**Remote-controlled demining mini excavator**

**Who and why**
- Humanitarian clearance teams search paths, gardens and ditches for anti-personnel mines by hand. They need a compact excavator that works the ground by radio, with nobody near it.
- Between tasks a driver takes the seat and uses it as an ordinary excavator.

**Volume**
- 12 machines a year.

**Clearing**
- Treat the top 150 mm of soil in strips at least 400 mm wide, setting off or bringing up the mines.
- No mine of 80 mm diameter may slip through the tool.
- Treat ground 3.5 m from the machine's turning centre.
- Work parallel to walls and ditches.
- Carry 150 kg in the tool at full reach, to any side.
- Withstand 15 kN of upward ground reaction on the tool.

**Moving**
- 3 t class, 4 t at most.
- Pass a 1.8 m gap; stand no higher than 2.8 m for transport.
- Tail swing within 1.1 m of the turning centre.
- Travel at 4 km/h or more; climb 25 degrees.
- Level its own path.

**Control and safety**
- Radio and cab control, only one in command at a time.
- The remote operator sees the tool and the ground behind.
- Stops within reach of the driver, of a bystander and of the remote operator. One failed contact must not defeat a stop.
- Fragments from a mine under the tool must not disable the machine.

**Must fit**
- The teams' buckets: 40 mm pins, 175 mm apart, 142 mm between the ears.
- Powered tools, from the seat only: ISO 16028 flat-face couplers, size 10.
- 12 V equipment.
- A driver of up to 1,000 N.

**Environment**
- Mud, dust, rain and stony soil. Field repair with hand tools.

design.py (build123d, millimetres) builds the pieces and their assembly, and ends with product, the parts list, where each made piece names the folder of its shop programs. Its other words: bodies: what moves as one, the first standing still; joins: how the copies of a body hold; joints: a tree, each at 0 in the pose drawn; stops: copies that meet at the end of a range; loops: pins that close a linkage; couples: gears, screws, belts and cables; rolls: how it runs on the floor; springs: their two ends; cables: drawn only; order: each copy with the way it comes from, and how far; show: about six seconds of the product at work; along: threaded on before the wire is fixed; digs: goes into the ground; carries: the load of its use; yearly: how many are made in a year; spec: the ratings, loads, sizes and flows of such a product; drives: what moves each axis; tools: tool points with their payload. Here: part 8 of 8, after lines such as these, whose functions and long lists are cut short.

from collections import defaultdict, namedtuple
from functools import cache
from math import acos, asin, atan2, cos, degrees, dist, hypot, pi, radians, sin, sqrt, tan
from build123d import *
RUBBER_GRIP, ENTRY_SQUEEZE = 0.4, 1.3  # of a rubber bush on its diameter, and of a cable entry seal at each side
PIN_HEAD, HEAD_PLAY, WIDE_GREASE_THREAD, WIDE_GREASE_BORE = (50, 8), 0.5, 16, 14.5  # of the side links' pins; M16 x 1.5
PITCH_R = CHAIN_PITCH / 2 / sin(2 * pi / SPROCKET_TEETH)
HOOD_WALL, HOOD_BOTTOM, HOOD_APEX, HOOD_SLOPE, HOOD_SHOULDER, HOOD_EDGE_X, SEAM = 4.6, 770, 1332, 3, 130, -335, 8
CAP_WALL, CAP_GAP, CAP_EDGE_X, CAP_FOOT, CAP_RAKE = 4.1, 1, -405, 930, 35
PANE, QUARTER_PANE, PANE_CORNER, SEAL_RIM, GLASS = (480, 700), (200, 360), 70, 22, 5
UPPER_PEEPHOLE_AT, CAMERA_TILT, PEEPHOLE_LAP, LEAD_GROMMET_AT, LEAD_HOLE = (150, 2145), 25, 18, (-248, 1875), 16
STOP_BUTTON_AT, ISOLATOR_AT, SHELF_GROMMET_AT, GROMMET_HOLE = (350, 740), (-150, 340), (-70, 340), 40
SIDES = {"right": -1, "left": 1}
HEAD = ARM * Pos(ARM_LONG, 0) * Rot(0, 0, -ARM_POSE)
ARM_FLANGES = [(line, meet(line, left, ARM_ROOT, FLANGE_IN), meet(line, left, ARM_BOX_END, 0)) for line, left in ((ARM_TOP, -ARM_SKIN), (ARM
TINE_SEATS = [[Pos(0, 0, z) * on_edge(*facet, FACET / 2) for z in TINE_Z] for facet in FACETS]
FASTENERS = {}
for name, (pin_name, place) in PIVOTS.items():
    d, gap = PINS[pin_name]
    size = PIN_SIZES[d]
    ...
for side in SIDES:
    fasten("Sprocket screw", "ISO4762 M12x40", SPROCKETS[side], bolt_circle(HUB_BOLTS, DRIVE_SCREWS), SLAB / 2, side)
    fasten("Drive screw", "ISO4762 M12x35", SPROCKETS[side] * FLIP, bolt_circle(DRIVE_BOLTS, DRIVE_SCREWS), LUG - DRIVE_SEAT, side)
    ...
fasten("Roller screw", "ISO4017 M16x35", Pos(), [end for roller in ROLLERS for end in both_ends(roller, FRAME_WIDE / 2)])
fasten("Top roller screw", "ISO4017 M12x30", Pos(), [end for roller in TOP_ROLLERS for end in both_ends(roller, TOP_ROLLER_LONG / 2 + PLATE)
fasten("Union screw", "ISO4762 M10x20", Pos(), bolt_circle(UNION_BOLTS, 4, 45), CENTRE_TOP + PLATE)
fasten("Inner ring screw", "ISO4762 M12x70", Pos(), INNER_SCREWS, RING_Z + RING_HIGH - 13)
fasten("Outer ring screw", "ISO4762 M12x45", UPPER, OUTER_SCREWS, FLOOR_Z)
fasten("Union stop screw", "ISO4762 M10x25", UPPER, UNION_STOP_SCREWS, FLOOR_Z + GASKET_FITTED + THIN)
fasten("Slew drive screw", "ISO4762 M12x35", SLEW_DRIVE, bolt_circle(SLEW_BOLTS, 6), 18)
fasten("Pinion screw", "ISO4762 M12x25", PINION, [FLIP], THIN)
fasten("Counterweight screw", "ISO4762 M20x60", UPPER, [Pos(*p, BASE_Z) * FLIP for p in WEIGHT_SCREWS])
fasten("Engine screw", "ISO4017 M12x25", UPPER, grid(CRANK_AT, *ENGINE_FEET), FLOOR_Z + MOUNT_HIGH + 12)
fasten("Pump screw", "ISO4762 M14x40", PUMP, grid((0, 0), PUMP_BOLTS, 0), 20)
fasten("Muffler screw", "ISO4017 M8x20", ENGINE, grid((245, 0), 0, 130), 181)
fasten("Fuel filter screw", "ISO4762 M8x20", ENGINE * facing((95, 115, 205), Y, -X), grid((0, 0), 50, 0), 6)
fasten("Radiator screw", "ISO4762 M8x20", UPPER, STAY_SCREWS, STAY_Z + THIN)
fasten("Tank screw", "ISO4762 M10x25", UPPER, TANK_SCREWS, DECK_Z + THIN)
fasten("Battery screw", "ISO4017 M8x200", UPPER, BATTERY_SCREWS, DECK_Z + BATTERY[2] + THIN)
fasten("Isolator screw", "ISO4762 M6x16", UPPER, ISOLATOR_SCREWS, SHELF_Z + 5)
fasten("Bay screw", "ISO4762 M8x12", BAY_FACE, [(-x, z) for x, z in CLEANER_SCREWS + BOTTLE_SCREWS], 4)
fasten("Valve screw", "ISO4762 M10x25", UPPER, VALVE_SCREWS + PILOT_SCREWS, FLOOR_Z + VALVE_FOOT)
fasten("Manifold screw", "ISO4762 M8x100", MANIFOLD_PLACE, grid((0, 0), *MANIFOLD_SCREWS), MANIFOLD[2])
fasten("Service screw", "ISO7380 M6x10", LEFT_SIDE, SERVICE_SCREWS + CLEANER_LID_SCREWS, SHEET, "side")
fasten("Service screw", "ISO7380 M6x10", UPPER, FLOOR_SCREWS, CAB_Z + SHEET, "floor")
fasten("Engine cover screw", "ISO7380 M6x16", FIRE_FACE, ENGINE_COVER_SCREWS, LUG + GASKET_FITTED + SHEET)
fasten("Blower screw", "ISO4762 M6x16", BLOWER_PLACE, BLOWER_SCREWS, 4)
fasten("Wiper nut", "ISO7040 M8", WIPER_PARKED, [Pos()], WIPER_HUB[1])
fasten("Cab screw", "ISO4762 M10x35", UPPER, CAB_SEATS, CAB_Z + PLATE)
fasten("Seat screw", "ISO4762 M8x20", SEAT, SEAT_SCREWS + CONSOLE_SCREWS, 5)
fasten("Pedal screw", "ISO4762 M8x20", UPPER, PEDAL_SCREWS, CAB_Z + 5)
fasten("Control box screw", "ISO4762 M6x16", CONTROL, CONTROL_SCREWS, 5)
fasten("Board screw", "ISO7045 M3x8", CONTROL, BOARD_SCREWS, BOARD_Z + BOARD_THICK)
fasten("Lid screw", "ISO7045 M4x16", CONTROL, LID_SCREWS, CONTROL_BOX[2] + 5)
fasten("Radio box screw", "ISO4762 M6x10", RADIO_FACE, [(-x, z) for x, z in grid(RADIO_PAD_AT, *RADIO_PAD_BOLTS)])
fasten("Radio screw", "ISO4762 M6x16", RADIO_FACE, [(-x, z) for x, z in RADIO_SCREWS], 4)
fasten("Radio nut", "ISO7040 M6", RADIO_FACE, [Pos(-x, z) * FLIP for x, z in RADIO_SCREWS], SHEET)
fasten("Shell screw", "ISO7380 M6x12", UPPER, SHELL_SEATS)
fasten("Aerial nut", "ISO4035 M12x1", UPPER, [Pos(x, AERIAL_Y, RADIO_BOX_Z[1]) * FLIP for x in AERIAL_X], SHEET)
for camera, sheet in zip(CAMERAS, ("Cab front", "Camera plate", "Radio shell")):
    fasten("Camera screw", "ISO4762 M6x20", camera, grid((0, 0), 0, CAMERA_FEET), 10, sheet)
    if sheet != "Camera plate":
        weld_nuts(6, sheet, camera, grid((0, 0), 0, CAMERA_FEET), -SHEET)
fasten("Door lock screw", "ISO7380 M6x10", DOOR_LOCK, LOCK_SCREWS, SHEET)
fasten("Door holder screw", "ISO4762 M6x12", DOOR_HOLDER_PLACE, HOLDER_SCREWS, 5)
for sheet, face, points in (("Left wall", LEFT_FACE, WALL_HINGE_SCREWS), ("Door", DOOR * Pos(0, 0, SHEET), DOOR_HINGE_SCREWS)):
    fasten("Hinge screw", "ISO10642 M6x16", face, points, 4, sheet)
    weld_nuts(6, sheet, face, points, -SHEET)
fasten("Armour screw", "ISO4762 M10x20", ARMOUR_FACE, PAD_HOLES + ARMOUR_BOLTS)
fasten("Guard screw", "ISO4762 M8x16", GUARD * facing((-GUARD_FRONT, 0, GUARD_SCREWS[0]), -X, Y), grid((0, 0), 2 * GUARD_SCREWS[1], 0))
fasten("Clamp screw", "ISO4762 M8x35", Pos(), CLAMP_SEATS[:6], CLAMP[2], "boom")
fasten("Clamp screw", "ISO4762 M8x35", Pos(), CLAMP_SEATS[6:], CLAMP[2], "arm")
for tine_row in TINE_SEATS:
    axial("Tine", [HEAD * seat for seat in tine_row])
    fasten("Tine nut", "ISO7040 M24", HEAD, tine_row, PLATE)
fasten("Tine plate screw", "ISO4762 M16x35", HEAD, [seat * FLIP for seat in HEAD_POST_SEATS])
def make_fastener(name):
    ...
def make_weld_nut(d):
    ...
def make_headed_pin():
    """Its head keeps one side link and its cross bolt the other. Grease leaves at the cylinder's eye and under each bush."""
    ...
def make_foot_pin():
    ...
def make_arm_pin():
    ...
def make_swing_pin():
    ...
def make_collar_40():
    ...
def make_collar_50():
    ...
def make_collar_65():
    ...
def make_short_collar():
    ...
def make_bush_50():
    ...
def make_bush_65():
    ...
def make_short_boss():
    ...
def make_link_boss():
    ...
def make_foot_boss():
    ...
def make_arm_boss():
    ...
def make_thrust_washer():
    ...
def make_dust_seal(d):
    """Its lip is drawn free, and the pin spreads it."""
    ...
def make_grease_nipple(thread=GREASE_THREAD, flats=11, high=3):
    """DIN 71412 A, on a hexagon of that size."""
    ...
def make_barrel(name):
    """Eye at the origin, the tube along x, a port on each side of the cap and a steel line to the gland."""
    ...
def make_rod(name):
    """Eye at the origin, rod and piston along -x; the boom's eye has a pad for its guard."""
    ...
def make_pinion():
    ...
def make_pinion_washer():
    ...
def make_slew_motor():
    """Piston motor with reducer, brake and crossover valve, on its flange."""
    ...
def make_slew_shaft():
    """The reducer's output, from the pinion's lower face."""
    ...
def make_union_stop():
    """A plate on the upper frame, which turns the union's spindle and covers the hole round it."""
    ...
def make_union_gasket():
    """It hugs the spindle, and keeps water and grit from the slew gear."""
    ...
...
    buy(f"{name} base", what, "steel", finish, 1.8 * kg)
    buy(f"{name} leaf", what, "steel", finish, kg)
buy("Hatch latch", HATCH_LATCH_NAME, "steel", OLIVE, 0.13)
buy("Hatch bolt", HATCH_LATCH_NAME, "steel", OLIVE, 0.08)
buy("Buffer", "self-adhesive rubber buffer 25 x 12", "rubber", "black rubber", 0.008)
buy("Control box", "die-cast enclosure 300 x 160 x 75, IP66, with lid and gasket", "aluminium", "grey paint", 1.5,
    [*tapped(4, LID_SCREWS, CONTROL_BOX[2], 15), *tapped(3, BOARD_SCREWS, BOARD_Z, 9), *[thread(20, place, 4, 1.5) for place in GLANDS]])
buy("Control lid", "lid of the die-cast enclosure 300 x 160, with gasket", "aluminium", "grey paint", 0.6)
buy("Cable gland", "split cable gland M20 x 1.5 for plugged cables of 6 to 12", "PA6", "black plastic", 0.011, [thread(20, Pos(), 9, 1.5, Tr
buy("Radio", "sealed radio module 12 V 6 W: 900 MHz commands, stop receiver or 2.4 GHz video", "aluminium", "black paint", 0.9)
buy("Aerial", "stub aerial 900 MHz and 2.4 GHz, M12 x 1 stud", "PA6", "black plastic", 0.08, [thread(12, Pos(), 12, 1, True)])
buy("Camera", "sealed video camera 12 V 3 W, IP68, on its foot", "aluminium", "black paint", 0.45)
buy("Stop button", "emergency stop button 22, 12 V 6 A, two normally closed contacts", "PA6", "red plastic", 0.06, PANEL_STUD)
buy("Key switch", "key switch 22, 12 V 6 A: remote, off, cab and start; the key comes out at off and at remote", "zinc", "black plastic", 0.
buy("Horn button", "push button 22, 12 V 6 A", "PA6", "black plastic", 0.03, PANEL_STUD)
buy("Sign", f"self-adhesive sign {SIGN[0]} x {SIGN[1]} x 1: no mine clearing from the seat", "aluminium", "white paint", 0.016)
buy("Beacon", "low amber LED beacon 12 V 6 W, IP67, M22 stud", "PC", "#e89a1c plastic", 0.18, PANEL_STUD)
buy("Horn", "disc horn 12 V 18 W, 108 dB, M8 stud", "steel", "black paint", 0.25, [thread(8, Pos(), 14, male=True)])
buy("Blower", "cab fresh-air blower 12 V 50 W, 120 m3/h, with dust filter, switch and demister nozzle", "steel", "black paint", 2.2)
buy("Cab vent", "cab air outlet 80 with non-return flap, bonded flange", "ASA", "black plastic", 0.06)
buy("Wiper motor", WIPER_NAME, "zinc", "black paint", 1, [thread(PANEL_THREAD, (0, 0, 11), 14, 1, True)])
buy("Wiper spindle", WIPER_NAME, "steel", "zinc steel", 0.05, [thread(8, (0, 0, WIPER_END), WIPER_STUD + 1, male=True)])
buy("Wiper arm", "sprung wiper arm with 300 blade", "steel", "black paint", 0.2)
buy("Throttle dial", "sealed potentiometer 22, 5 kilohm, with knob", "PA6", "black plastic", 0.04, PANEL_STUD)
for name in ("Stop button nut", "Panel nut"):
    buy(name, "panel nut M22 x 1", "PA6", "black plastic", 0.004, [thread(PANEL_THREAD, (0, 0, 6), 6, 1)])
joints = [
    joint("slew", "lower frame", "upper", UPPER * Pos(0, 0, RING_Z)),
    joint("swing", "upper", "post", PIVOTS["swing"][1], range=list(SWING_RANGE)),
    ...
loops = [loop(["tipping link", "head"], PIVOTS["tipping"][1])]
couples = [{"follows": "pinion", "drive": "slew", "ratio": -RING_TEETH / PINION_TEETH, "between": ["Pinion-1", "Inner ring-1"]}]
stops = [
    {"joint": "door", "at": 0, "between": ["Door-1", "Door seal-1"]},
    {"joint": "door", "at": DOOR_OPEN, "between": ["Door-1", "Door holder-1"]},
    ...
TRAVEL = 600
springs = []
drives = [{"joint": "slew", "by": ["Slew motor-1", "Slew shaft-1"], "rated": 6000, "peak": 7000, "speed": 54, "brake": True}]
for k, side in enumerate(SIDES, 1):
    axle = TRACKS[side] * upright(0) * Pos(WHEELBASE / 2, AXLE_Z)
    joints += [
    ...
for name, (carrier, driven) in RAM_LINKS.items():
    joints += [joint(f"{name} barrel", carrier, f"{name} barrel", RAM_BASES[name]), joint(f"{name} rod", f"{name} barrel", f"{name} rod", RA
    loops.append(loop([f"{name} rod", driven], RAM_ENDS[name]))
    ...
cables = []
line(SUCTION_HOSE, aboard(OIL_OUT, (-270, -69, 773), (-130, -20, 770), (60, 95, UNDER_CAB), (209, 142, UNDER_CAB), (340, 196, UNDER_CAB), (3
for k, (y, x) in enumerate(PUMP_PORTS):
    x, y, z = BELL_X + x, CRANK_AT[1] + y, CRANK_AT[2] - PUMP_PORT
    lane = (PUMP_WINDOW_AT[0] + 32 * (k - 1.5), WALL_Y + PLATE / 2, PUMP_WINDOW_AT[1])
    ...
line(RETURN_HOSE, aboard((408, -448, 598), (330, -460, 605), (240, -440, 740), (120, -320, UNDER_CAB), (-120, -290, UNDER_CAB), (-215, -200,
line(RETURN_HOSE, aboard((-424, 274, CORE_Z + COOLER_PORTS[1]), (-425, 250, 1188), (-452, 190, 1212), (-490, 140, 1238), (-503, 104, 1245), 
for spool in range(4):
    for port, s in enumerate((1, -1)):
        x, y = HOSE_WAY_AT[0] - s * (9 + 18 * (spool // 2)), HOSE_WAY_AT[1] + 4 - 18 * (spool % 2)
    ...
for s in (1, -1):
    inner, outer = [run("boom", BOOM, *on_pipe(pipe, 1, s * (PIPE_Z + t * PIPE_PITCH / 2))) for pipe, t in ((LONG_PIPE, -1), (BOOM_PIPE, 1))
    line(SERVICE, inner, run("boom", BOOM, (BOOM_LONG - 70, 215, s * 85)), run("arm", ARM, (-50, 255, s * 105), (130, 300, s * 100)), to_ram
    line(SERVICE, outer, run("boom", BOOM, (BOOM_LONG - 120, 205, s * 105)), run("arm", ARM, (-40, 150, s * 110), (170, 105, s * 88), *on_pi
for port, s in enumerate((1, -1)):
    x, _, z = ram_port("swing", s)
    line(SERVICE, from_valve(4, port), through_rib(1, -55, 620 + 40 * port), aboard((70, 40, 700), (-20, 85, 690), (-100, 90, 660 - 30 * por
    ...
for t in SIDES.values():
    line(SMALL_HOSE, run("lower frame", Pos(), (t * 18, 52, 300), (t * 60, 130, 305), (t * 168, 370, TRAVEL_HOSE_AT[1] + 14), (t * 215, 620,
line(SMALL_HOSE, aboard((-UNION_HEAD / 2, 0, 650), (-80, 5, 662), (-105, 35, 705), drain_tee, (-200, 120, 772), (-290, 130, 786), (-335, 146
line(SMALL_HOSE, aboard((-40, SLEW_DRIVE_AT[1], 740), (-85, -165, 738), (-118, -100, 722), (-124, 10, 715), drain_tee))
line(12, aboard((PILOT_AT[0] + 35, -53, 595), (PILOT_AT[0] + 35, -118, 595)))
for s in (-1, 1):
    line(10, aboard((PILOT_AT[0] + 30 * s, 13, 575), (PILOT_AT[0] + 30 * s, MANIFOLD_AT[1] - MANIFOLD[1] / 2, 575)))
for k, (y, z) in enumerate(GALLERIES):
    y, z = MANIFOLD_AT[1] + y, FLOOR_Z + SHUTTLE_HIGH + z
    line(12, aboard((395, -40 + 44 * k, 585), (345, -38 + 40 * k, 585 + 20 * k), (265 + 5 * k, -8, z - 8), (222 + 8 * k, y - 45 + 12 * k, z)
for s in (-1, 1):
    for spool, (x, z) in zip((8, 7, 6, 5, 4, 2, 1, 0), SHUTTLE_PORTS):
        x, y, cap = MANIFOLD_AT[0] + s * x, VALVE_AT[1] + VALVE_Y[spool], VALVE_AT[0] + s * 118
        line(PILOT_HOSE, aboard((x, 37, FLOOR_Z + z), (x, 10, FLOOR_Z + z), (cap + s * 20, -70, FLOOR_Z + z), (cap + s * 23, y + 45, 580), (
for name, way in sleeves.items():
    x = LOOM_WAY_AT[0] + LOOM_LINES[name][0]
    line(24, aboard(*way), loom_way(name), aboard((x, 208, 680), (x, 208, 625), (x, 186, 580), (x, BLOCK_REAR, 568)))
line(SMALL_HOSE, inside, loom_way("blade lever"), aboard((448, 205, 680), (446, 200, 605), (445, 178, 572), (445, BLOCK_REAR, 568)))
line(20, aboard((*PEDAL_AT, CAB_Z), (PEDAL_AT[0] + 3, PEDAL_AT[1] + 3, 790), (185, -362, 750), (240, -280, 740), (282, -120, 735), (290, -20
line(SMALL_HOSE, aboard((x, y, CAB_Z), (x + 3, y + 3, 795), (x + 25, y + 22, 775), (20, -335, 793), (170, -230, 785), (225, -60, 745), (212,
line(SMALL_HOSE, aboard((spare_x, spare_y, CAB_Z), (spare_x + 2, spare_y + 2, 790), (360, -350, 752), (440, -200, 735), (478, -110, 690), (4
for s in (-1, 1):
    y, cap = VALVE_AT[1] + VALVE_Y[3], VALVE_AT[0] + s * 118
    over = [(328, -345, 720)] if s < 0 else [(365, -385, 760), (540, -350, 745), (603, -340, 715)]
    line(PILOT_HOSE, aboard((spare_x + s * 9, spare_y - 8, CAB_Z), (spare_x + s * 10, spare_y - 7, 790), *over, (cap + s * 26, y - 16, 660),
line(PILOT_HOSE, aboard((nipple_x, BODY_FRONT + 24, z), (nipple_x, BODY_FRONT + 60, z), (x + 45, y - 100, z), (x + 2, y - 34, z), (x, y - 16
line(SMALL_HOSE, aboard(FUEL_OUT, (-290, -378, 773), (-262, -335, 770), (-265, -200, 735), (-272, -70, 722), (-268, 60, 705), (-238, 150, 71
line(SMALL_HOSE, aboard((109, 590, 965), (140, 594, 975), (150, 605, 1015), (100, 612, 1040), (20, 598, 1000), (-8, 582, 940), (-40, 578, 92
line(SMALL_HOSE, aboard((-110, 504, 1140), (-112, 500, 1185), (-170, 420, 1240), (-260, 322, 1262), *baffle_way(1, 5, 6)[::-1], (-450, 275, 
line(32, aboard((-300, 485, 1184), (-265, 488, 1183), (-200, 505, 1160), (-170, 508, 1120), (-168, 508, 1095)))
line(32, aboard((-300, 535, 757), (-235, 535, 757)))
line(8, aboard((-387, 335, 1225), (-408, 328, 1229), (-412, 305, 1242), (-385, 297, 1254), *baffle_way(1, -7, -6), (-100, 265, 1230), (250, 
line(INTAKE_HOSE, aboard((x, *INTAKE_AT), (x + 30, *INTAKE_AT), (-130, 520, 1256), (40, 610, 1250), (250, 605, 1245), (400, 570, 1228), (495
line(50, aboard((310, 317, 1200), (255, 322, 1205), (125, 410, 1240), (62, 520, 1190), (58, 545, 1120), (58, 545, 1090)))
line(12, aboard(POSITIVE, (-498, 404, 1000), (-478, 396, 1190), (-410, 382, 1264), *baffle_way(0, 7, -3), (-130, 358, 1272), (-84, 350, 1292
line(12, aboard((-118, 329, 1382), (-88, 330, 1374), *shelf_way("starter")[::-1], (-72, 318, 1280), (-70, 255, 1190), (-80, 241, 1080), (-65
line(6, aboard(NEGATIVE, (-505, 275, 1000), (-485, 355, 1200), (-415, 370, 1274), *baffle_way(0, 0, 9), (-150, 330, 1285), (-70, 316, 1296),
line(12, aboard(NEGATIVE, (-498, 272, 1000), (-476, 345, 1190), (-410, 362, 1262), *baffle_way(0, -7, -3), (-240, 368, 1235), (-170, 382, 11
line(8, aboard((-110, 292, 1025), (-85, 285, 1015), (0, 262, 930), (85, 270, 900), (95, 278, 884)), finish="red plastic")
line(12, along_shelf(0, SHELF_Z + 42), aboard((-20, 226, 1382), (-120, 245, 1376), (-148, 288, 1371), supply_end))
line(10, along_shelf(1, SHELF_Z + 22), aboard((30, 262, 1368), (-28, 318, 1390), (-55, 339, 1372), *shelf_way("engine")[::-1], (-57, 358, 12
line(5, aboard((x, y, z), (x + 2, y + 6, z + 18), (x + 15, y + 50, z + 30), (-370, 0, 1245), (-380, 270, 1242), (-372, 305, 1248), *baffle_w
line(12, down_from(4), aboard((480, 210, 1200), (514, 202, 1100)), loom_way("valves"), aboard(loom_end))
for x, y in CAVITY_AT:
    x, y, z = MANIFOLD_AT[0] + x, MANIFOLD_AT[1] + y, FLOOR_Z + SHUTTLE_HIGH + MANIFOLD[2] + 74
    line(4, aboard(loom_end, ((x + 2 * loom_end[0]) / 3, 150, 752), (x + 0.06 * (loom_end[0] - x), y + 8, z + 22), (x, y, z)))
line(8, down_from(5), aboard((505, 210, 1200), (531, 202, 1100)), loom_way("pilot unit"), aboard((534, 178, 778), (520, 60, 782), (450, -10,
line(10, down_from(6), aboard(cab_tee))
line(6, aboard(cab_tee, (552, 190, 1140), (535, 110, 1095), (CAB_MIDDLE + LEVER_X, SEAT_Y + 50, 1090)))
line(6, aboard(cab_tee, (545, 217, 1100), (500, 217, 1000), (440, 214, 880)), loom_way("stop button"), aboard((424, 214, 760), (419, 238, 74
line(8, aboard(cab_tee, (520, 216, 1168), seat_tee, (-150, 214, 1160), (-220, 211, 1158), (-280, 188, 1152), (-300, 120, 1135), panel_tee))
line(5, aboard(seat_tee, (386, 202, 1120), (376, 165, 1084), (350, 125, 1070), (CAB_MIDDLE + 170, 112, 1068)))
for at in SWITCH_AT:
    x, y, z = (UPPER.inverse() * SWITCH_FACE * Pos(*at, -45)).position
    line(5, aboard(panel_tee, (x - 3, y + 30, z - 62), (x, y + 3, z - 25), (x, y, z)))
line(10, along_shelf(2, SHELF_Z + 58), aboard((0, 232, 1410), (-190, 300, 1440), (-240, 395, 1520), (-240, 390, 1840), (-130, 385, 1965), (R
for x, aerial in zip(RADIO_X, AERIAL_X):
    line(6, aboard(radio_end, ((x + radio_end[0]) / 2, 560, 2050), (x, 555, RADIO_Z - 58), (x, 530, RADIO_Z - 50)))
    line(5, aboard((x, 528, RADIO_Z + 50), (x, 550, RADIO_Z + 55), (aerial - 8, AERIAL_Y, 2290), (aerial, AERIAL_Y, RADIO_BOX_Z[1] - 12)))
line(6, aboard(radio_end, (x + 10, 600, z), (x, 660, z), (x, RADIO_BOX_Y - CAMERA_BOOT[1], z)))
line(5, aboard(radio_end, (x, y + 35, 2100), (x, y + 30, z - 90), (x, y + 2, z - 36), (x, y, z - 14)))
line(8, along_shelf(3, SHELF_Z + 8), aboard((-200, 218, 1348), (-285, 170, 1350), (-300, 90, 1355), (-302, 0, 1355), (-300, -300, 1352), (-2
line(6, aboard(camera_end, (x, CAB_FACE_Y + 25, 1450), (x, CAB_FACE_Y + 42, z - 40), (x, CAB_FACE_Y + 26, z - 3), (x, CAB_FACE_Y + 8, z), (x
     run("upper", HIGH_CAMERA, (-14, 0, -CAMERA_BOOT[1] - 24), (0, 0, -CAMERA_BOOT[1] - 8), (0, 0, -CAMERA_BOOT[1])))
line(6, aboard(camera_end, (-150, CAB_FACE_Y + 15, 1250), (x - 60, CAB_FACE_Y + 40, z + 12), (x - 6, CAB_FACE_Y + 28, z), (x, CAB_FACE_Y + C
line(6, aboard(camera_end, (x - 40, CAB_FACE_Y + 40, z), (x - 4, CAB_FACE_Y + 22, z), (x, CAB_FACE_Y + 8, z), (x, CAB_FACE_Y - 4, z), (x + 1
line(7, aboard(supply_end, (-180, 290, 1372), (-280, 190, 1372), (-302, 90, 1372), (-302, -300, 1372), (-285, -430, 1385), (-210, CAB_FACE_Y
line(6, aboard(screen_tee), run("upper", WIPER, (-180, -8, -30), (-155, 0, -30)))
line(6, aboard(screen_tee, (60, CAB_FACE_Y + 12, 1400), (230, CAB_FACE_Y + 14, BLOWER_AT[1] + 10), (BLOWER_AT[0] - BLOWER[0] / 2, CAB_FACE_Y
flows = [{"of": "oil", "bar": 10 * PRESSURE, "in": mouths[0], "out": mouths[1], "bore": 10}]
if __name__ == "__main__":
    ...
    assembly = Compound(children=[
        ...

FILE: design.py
        *copies("Left rib", make_left_rib()),  # Left rib
        *copies("Nose plate", make_nose_plate()),  # Nose plate
        *copies("Nose web", make_nose_web()),  # Nose web
        *copies("Swing base lug", make_swing_base_lug()),  # Swing base lug
        *copies("Wall rib", make_wall_rib()),  # Wall rib
        *copies("Torque tube", make_torque_tube()),  # Torque tube
        *copies("Rib nose", make_rib_nose()),  # Rib nose
        *copies("Tail rib", make_tail_rib()),  # Tail rib
        *copies("Right skirt", make_right_skirt()),  # Right skirt
        *copies("Tank deck", make_tank_deck()),  # Tank deck
        *copies("Weld nut M8", make_weld_nut(8)),  # Weld nut M8
        *copies("Weld nut M10", make_weld_nut(10)),  # Weld nut M10
        *copies("Left skirt", make_left_skirt()),  # Left skirt
        *copies("Spacer", make_spacer()),  # Spacer
        *copies("Battery stop", make_battery_stop()),  # Battery stop
        *copies("Cab tab", make_cab_tab()),  # Cab tab
        *copies("Cab leg", make_cab_leg()),  # Cab leg
        *copies("Cab bracket", make_cab_bracket()),  # Cab bracket
        *copies("Bumper", make_bumper()),  # Bumper
        *copies("Air dam", make_air_dam()),  # Air dam
        *copies("Baffle", make_baffle()),  # Baffle
        *copies("Hinge post", make_hinge_post()),  # Hinge post
        *copies("Cover hinge base", make_cover_hinge_base()),  # Cover hinge base
        *copies("Cover hinge leaf", make_cover_hinge_leaf()),  # Cover hinge leaf
        *copies("Bay bracket", make_bay_bracket()),  # Bay bracket
        *copies("Bush 65", make_bush_65()),  # Bush 65
        *copies("Dust seal 65", make_dust_seal(65)),  # Dust seal 65
        *copies("Outer ring screw", make_fastener(FASTENERS["Outer ring screw"])),  # Outer ring screw
        *copies("Union stop", make_union_stop()),  # Union stop
        *copies("Union gasket", make_union_gasket()),  # Union gasket
        *copies("Grease elbow", make_grease_elbow()),  # Grease elbow
        *copies("Gear nipple", make_gear_nipple()),  # Gear nipple
        *copies("Blanking plug", make_blanking_plug()),  # Blanking plug
        *copies("Union stop screw", make_fastener(FASTENERS["Union stop screw"])),  # Union stop screw
        *copies("Slew motor", make_slew_motor()),  # Slew motor
        *copies("Slew shaft", make_slew_shaft()),  # Slew shaft
        *copies("Pinion", make_pinion()),  # Pinion
        *copies("Pinion washer", make_pinion_washer()),  # Pinion washer
        *copies("Pinion screw", make_fastener(FASTENERS["Pinion screw"])),  # Pinion screw
        *copies("Slew drive screw", make_fastener(FASTENERS["Slew drive screw"])),  # Slew drive screw
        *copies("Post web", make_post_web()),  # Post web
        *copies("Post front web", make_post_front_web()),  # Post front web
        *copies("Boom base lug", make_boom_base_lug()),  # Boom base lug
        *copies("Post rib", make_post_rib()),  # Post rib
        *copies("Post jaw", make_post_jaw()),  # Post jaw
        *copies("Frame collar 65", make_collar_65()),  # Frame collar 65
        *copies("Short collar", make_short_collar()),  # Short collar
        *copies("Post cheek", make_post_cheek()),  # Post cheek
        *copies("Frame collar 50", make_collar_50()),  # Frame collar 50
        *copies("Swing lever", make_swing_lever()),  # Swing lever
        *copies("Swing barrel", make_barrel("swing")),  # Swing barrel
        *copies("Swing rod", make_rod("swing")),  # Swing rod
        *copies("Thrust washer", make_thrust_washer()),  # Thrust washer
        *copies("Swing pin", make_swing_pin()),  # Swing pin
        *copies("Keeper screw 65", make_fastener(FASTENERS["Keeper screw 65"])),  # Keeper screw 65
        *copies("Keeper nut M10", make_fastener(FASTENERS["Keeper nut M10"])),  # Keeper nut M10
        *copies("Stop button", make_stop_button()),  # Stop button
        *copies("Stop button nut", make_stop_button_nut()),  # Stop button nut
        *copies("Main valve", make_main_valve()),  # Main valve
        *copies("Pilot unit", make_pilot_unit()),  # Pilot unit
        *copies("Valve screw", make_fastener(FASTENERS["Valve screw"])),  # Valve screw
        *copies("Shuttle block", make_shuttle_block()),  # Shuttle block
        *copies("Manifold", make_manifold()),  # Manifold
        *copies("Port plug", make_port_plug()),  # Port plug
        *copies("Expander plug", make_expander_plug()),  # Expander plug
        *copies("Port adaptor", make_port_adaptor()),  # Port adaptor
        *copies("Proportional valve", make_proportional_valve()),  # Proportional valve
        *copies("Manifold screw", make_fastener(FASTENERS["Manifold screw"])),  # Manifold screw
        *copies("Engine mount", make_engine_mount()),  # Engine mount
        *copies("Engine", make_engine()),  # Engine
        *copies("Pump", make_pump()),  # Pump
        *copies("Pump screw", make_fastener(FASTENERS["Pump screw"])),  # Pump screw
        *copies("Muffler", make_muffler()),  # Muffler
        *copies("Muffler screw", make_fastener(FASTENERS["Muffler screw"])),  # Muffler screw
        *copies("Fuel filter", make_fuel_filter()),  # Fuel filter
        *copies("Fuel filter screw", make_fastener(FASTENERS["Fuel filter screw"])),  # Fuel filter screw
        *copies("Engine screw", make_fastener(FASTENERS["Engine screw"])),  # Engine screw
        *copies("Radiator", make_radiator()),  # Radiator
        *copies("Oil cooler", make_oil_cooler()),  # Oil cooler
        *copies("Cooler post", make_cooler_post()),  # Cooler post
        *copies("Cooler stay", make_cooler_stay()),  # Cooler stay
        *copies("Cooler cushion", make_cooler_cushion()),  # Cooler cushion
        *copies("Radiator screw", make_fastener(FASTENERS["Radiator screw"])),  # Radiator screw
        *copies("Coolant bottle", make_coolant_bottle()),  # Coolant bottle
        *copies("Air cleaner", make_air_cleaner()),  # Air cleaner
        *copies("Bay screw", make_fastener(FASTENERS["Bay screw"])),  # Bay screw
        *copies("Tank floor", make_tank_floor()),  # Tank floor
        *copies("Tank wall", make_tank_wall()),  # Tank wall
        *copies("Suction wall", make_suction_wall()),  # Suction wall
        *copies("Tank boss", make_tank_boss()),  # Tank boss
        *copies("Sight glass", make_sight_glass()),  # Sight glass
        *copies("Level sender", make_level_sender()),  # Level sender
        *copies("Small spigot", make_small_spigot()),  # Small spigot
        *copies("Tank top", make_tank_top()),  # Tank top
        *copies("Filler neck", make_filler_neck()),  # Filler neck
        *copies("Filler cap", make_filler_cap()),  # Filler cap
        *copies("Suction spigot", make_suction_spigot()),  # Suction spigot
        *copies("Return filter", make_return_filter()),  # Return filter
        *copies("Tank screw", make_fastener(FASTENERS["Tank screw"])),  # Tank screw
        *copies("Battery", make_battery()),  # Battery
        *copies("Battery clamp", make_battery_clamp()),  # Battery clamp
        *copies("Battery screw", make_fastener(FASTENERS["Battery screw"])),  # Battery screw
        *copies("Lower weight", make_lower_weight()),  # Lower weight
        *copies("Upper weight", make_upper_weight()),  # Upper weight
        *copies("Latch keeper", make_latch_keeper()),  # Latch keeper
        *copies("Counterweight screw", make_fastener(FASTENERS["Counterweight screw"])),  # Counterweight screw
        *copies("Cab floor", make_cab_floor()),  # Cab floor
        *copies("Fire wall", make_fire_wall()),  # Fire wall
        *copies("Cover frame", make_cover_frame()),  # Cover frame
        *copies("Cover gasket", make_cover_gasket()),  # Cover gasket
        *copies("Engine cover", make_engine_cover()),  # Engine cover
        *copies("Engine cover screw", make_fastener(FASTENERS["Engine cover screw"])),  # Engine cover screw
        *copies("Weld nut M6", make_weld_nut(6)),  # Weld nut M6
        *copies("Seat box", make_seat_box()),  # Seat box
        *copies("Cab hoop", make_cab_hoop()),  # Cab hoop
        *copies("Cab beam", make_cab_beam()),  # Cab beam
        *copies("Cab front", make_cab_front()),  # Cab front
        *copies("Cab roof", make_cab_roof()),  # Cab roof
        *copies("Right wall", make_right_wall()),  # Right wall
        *copies("Left wall", make_left_wall()),  # Left wall
        *copies("Pump cover", make_pump_cover()),  # Pump cover
        *copies("Cab foot", make_cab_foot()),  # Cab foot
        *copies("Switch panel", make_switch_panel()),  # Switch panel
        *copies("Belt rail", make_belt_rail()),  # Belt rail
        *copies("Grab rail", make_grab_rail()),  # Grab rail
        *copies("Camera plate", make_camera_plate()),  # Camera plate
        *copies("Roof rail", make_roof_rail()),  # Roof rail
        *copies("Radio pad", make_radio_pad()),  # Radio pad
        *copies("Roof stay", make_roof_stay()),  # Roof stay
        *copies("Armour pad", make_armour_pad()),  # Armour pad
        *copies("Pillar stay", make_pillar_stay()),  # Pillar stay
        *copies("Door holder", make_door_holder()),  # Door holder
        *copies("Holder bolt", make_holder_bolt()),  # Holder bolt
        *copies("Door holder screw", make_fastener(FASTENERS["Door holder screw"])),  # Door holder screw
        *copies("Loom seal", make_loom_seal()),  # Loom seal
        *copies("Shelf seal", make_grommet(GROMMET_HOLE + 2 * ENTRY_SQUEEZE, SHELF_LINES.values())),  # Shelf seal
        *copies("Grommet", make_grommet()),  # Grommet
        *copies("Lead grommet", make_grommet(LEAD_HOLE)),  # Lead grommet
        *copies("Cab screw", make_fastener(FASTENERS["Cab screw"])),  # Cab screw
        *copies("Travel levers", make_travel_levers()),  # Travel levers
        *copies("Pedal screw", make_fastener(FASTENERS["Pedal screw"])),  # Pedal screw
        *copies("Console", make_console()),  # Console
        *copies("Pedal", make_pedal()),  # Pedal
        *copies("Blade lever", make_blade_lever()),  # Blade lever
        *copies("Lock case", make_lock_case()),  # Lock case
        *copies("Lock lever", make_lock_lever()),  # Lock lever
        *copies("Key switch", make_panel_switch((24, 3, 30))),  # Key switch
        *copies("Throttle dial", make_panel_switch((26, 26, 16))),  # Throttle dial
        *copies("Horn button", make_horn_button()),  # Horn button
        *copies("Sign", make_sign()),  # Sign
        *copies("Horn", make_horn()),  # Horn
        *copies("Beacon", make_beacon()),  # Beacon
        *copies("Blower", make_blower()),  # Blower
        *copies("Blower screw", make_fastener(FASTENERS["Blower screw"])),  # Blower screw
        *copies("Cab vent", make_cab_vent()),  # Cab vent
        *copies("Wiper motor", make_wiper_motor()),  # Wiper motor
        *copies("Wiper spindle", make_wiper_spindle()),  # Wiper spindle
        *copies("Wiper arm", make_wiper_arm()),  # Wiper arm
        *copies("Wiper nut", make_fastener(FASTENERS["Wiper nut"])),  # Wiper nut
        *copies("Panel nut", make_stop_button_nut()),  # Panel nut
        *copies("Floor cover", make_floor_cover()),  # Floor cover
        *copies("Service cover", make_service_cover()),  # Service cover
        *copies("Cleaner lid", make_cleaner_lid()),  # Cleaner lid
        *copies("Service screw", make_fastener(FASTENERS["Service screw"])),  # Service screw
        *copies("Seat", make_seat()),  # Seat
        *copies("Seat screw", make_fastener(FASTENERS["Seat screw"])),  # Seat screw
        *copies("Control box", make_control_box()),  # Control box
        *copies("Cable gland", make_cable_gland()),  # Cable gland
        *copies("Controller board", make_controller_board()),  # Controller board
        *copies("Board screw", make_fastener(FASTENERS["Board screw"])),  # Board screw
        *copies("Control lid", make_control_lid()),  # Control lid
        *copies("Lid screw", make_fastener(FASTENERS["Lid screw"])),  # Lid screw
        *copies("Isolator", make_isolator()),  # Isolator
        *copies("Control box screw", make_fastener(FASTENERS["Control box screw"])),  # Control box screw
        *copies("Isolator screw", make_fastener(FASTENERS["Isolator screw"])),  # Isolator screw
        *copies("Window seal", make_window_seal()),  # Window seal
        *copies("Glass", make_glass(PANE)),  # Glass
        *copies("Quarter seal", make_quarter_seal()),  # Quarter seal
        *copies("Quarter glass", make_glass(QUARTER_PANE)),  # Quarter glass
        *copies("Door seal", make_door_seal()),  # Door seal
        *copies("Door", make_door()),  # Door
        *copies("Door frame", make_door_frame()),  # Door frame
        *copies("Door rail", make_door_rail()),  # Door rail
        *copies("Door hinge base", make_hinge_base(True)),  # Door hinge base
        *copies("Door hinge leaf", make_hinge_leaf(True)),  # Door hinge leaf
        *copies("Hinge screw", make_fastener(FASTENERS["Hinge screw"])),  # Hinge screw
        *copies("Door lock", make_door_lock()),  # Door lock
        *copies("Door bolt", make_door_bolt()),  # Door bolt
        *copies("Door lock screw", make_fastener(FASTENERS["Door lock screw"])),  # Door lock screw
        *copies("Radio tray", make_radio_tray()),  # Radio tray
        *copies("Radio", make_radio()),  # Radio
        *copies("Radio screw", make_fastener(FASTENERS["Radio screw"])),  # Radio screw
        *copies("Radio nut", make_fastener(FASTENERS["Radio nut"])),  # Radio nut
        *copies("Radio box screw", make_fastener(FASTENERS["Radio box screw"])),  # Radio box screw
        *copies("Radio shell", make_radio_shell()),  # Radio shell
        *copies("Radio end", make_radio_end()),  # Radio end
        *copies("Aerial", make_aerial()),  # Aerial
        *copies("Aerial nut", make_fastener(FASTENERS["Aerial nut"])),  # Aerial nut
        *copies("Camera", make_camera()),  # Camera
        *copies("Camera screw", make_fastener(FASTENERS["Camera screw"])),  # Camera screw
        *copies("Shell screw", make_fastener(FASTENERS["Shell screw"])),  # Shell screw
        *copies("Rear hood", make_rear_hood()),  # Rear hood
        *copies("Cover screw", make_shoulder_screw(HOOD_WALL)),  # Cover screw
        *copies("Side cover", make_side_cover()),  # Side cover
        *copies("Filler cover", make_filler_cover()),  # Filler cover
        *copies("Nose panel", make_nose_panel()),  # Nose panel
        *copies("Flap hinge base", make_flap_hinge_base()),  # Flap hinge base
        *copies("Flap hinge leaf", make_flap_hinge_leaf()),  # Flap hinge leaf
        *copies("Latch body", make_latch_body()),  # Latch body
        *copies("Latch cam", make_latch_cam()),  # Latch cam
        *copies("Filler screw", make_shoulder_screw(CAP_WALL)),  # Filler screw
        *copies("Armour plate", make_armour_plate()),  # Armour plate
        *copies("Hatch hinge base", make_hinge_base(False)),  # Hatch hinge base
        *copies("Hatch hinge leaf", make_hinge_leaf(False)),  # Hatch hinge leaf
        *copies("Hatch", make_hatch()),  # Hatch
        *copies("Hatch latch", make_hatch_latch()),  # Hatch latch
        *copies("Hatch bolt", make_hatch_bolt()),  # Hatch bolt
        *copies("Buffer", make_buffer()),  # Buffer
        *copies("Hatch keeper", make_hatch_keeper()),  # Hatch keeper
        *copies("Peephole pane", make_peephole_pane()),  # Peephole pane
        *copies("Armour screw", make_fastener(FASTENERS["Armour screw"])),  # Armour screw
        *copies("Boom side", make_boom_side()),  # Boom side
        *copies("Boom back", make_boom_back()),  # Boom back
        *copies("Boom belly", make_boom_belly()),  # Boom belly
        *copies("Boom baffle", make_boom_baffle()),  # Boom baffle
        *copies("Knee baffle", make_toe_baffle("Knee baffle")),  # Knee baffle
        *copies("Back toe baffle", make_toe_baffle("Back toe baffle")),  # Back toe baffle
        *copies("Belly toe baffle", make_toe_baffle("Belly toe baffle")),  # Belly toe baffle
        *copies("Boom foot cap", make_boom_foot_cap()),  # Boom foot cap
        *copies("Boom tip cap", make_boom_tip_cap()),  # Boom tip cap
        *copies("Foot boss", make_foot_boss()),  # Foot boss
        *copies("Boom fork", make_boom_fork()),  # Boom fork
        *copies("Collar 50", make_collar_50()),  # Collar 50
        *copies("Boom end lug", make_boom_end_lug()),  # Boom end lug
        *copies("Collar 40", make_collar_40()),  # Collar 40
        *copies("Arm base lug", make_arm_base_lug()),  # Arm base lug
        *copies("Bush 50", make_bush_50()),  # Bush 50
        *copies("Dust seal 50", make_dust_seal(50)),  # Dust seal 50
        *copies("Clamp half", make_clamp_half()),  # Clamp half
        *copies("Boom pipe", make_boom_pipe()),  # Boom pipe
        *copies("Long pipe", make_long_pipe()),  # Long pipe
        *copies("Clamp pad", make_clamp_pad()),  # Clamp pad
        *copies("Clamp screw", make_fastener(FASTENERS["Clamp screw"])),  # Clamp screw
        *copies("Boom barrel", make_barrel("boom")),  # Boom barrel
        *copies("Boom rod", make_rod("boom")),  # Boom rod
        *copies("Foot pin", make_foot_pin()),  # Foot pin
        *copies("Keeper screw 50", make_fastener(FASTENERS["Keeper screw 50"])),  # Keeper screw 50
        *copies("Rod guard", make_rod_guard()),  # Rod guard
        *copies("Guard screw", make_fastener(FASTENERS["Guard screw"])),  # Guard screw
        *copies("Arm side", make_arm_side()),  # Arm side
        *copies("Arm top", make_arm_top()),  # Arm top
        *copies("Arm bottom", make_arm_bottom()),  # Arm bottom
        *copies("Arm root cap", make_arm_root_cap()),  # Arm root cap
        *copies("Arm tip cap", make_arm_tip_cap()),  # Arm tip cap
        *copies("Arm baffle", make_arm_baffle()),  # Arm baffle
        *copies("Arm boss", make_arm_boss()),  # Arm boss
        *copies("Link boss", make_link_boss()),  # Link boss
        *copies("Arm heel", make_arm_heel()),  # Arm heel
        *copies("Arm pipe", make_arm_pipe()),  # Arm pipe
        *copies("Coupler", make_coupler()),  # Coupler
        *copies("Arm pin", make_arm_pin()),  # Arm pin
        *copies("Arm barrel", make_barrel("arm")),  # Arm barrel
        *copies("Arm rod", make_rod("arm")),  # Arm rod
        *copies("Head floor", make_head_floor()),  # Head floor
        *copies("Head lip", make_head_lip()),  # Head lip
        *copies("Head post", make_head_post()),  # Head post
        *copies("Head back", make_head_back()),  # Head back
        *copies("Head brace", make_head_brace()),  # Head brace
        *copies("Head side", make_head_side()),  # Head side
        *copies("Wear plate", make_wear_plate()),  # Wear plate
        *copies("Head ear", make_head_ear()),  # Head ear
        *copies("Head tube", make_head_tube()),  # Head tube
        *copies("Head plug", make_head_plug()),  # Head plug
        *copies("Head collar 40", make_collar_40()),  # Head collar 40
        *copies("Tine plate", make_tine_plate()),  # Tine plate
        *copies("Tine", make_tine()),  # Tine
        *copies("Tine nut", make_fastener(FASTENERS["Tine nut"])),  # Tine nut
        *copies("Tine plate screw", make_fastener(FASTENERS["Tine plate screw"])),  # Tine plate screw
        *copies("Tipping web", make_tipping_web()),  # Tipping web
        *copies("Tipping plate", make_tipping_plate()),  # Tipping plate
        *copies("Short boss", make_short_boss()),  # Short boss
        *copies("Head barrel", make_barrel("head")),  # Head barrel
        *copies("Head rod", make_rod("head")),  # Head rod
        *copies("Side link", make_side_link()),  # Side link
        *copies("Headed pin", make_headed_pin()),  # Headed pin
        *copies("Pin nipple", make_grease_nipple(WIDE_GREASE_THREAD, 17, 5)),  # Pin nipple
    ])

product = {
    "name": "Remote-controlled demining mini excavator",
    "yearly": 12,
    "pieces": pieces,
    "bodies": dict(BODIES),
    "joins": JOINS,
    "joints": joints,
    "stops": stops,
    "loops": loops,
    "couples": couples,
    "springs": springs,
    "drives": drives,
    "tools": [{"on": "Tine plate-1", "at": point(HEAD * TINE_SEATS[2][2]), "payload_kg": 150}],  # 345 kg with the head; at full reach over the side it tips with 235 in the head
    "rolls": {"along": [0, -1, 0], "wheels": []},  # it has no wheels on the ground, and rolls on its two chains
    "digs": [*[f"Tine-{k + 1}" for k in range(len(PLACES["Tine"]))], "Tine plate-1", "Cutting edge-1"],
    "cables": cables,
    "order": machine.steps,
    "show": [
        {"move": {"roll": TRAVEL, **{f"{side} track": round(degrees(TRAVEL / PITCH_R)) for side in SIDES}, "blade": 10, "boom": 10}, "seconds": 1.2},
        {"move": {"slew": 25, "swing": -15, "blade": 0, "arm": 30, "head": -30}, "seconds": 1.3},
        {"move": {"boom": -22}, "seconds": 0.9},
        {"move": {"arm": -35, "boom": -3, "head": 35}, "seconds": 1.6},
        {"move": {"slew": 0, "swing": 0, "boom": 0, "arm": 0, "head": 0}, "seconds": 1.3},
    ],
    "carries": [{"on": ["Seat-1"], "newtons": 1000}],
    # The mass is an estimate.
    "spec": {"grams": 3_200_000, "volts": 12, "flows": flows, "loads": [{"on": "Tine plate-1", "newtons": 15000, "way": [0, 0, 1]}]},
}
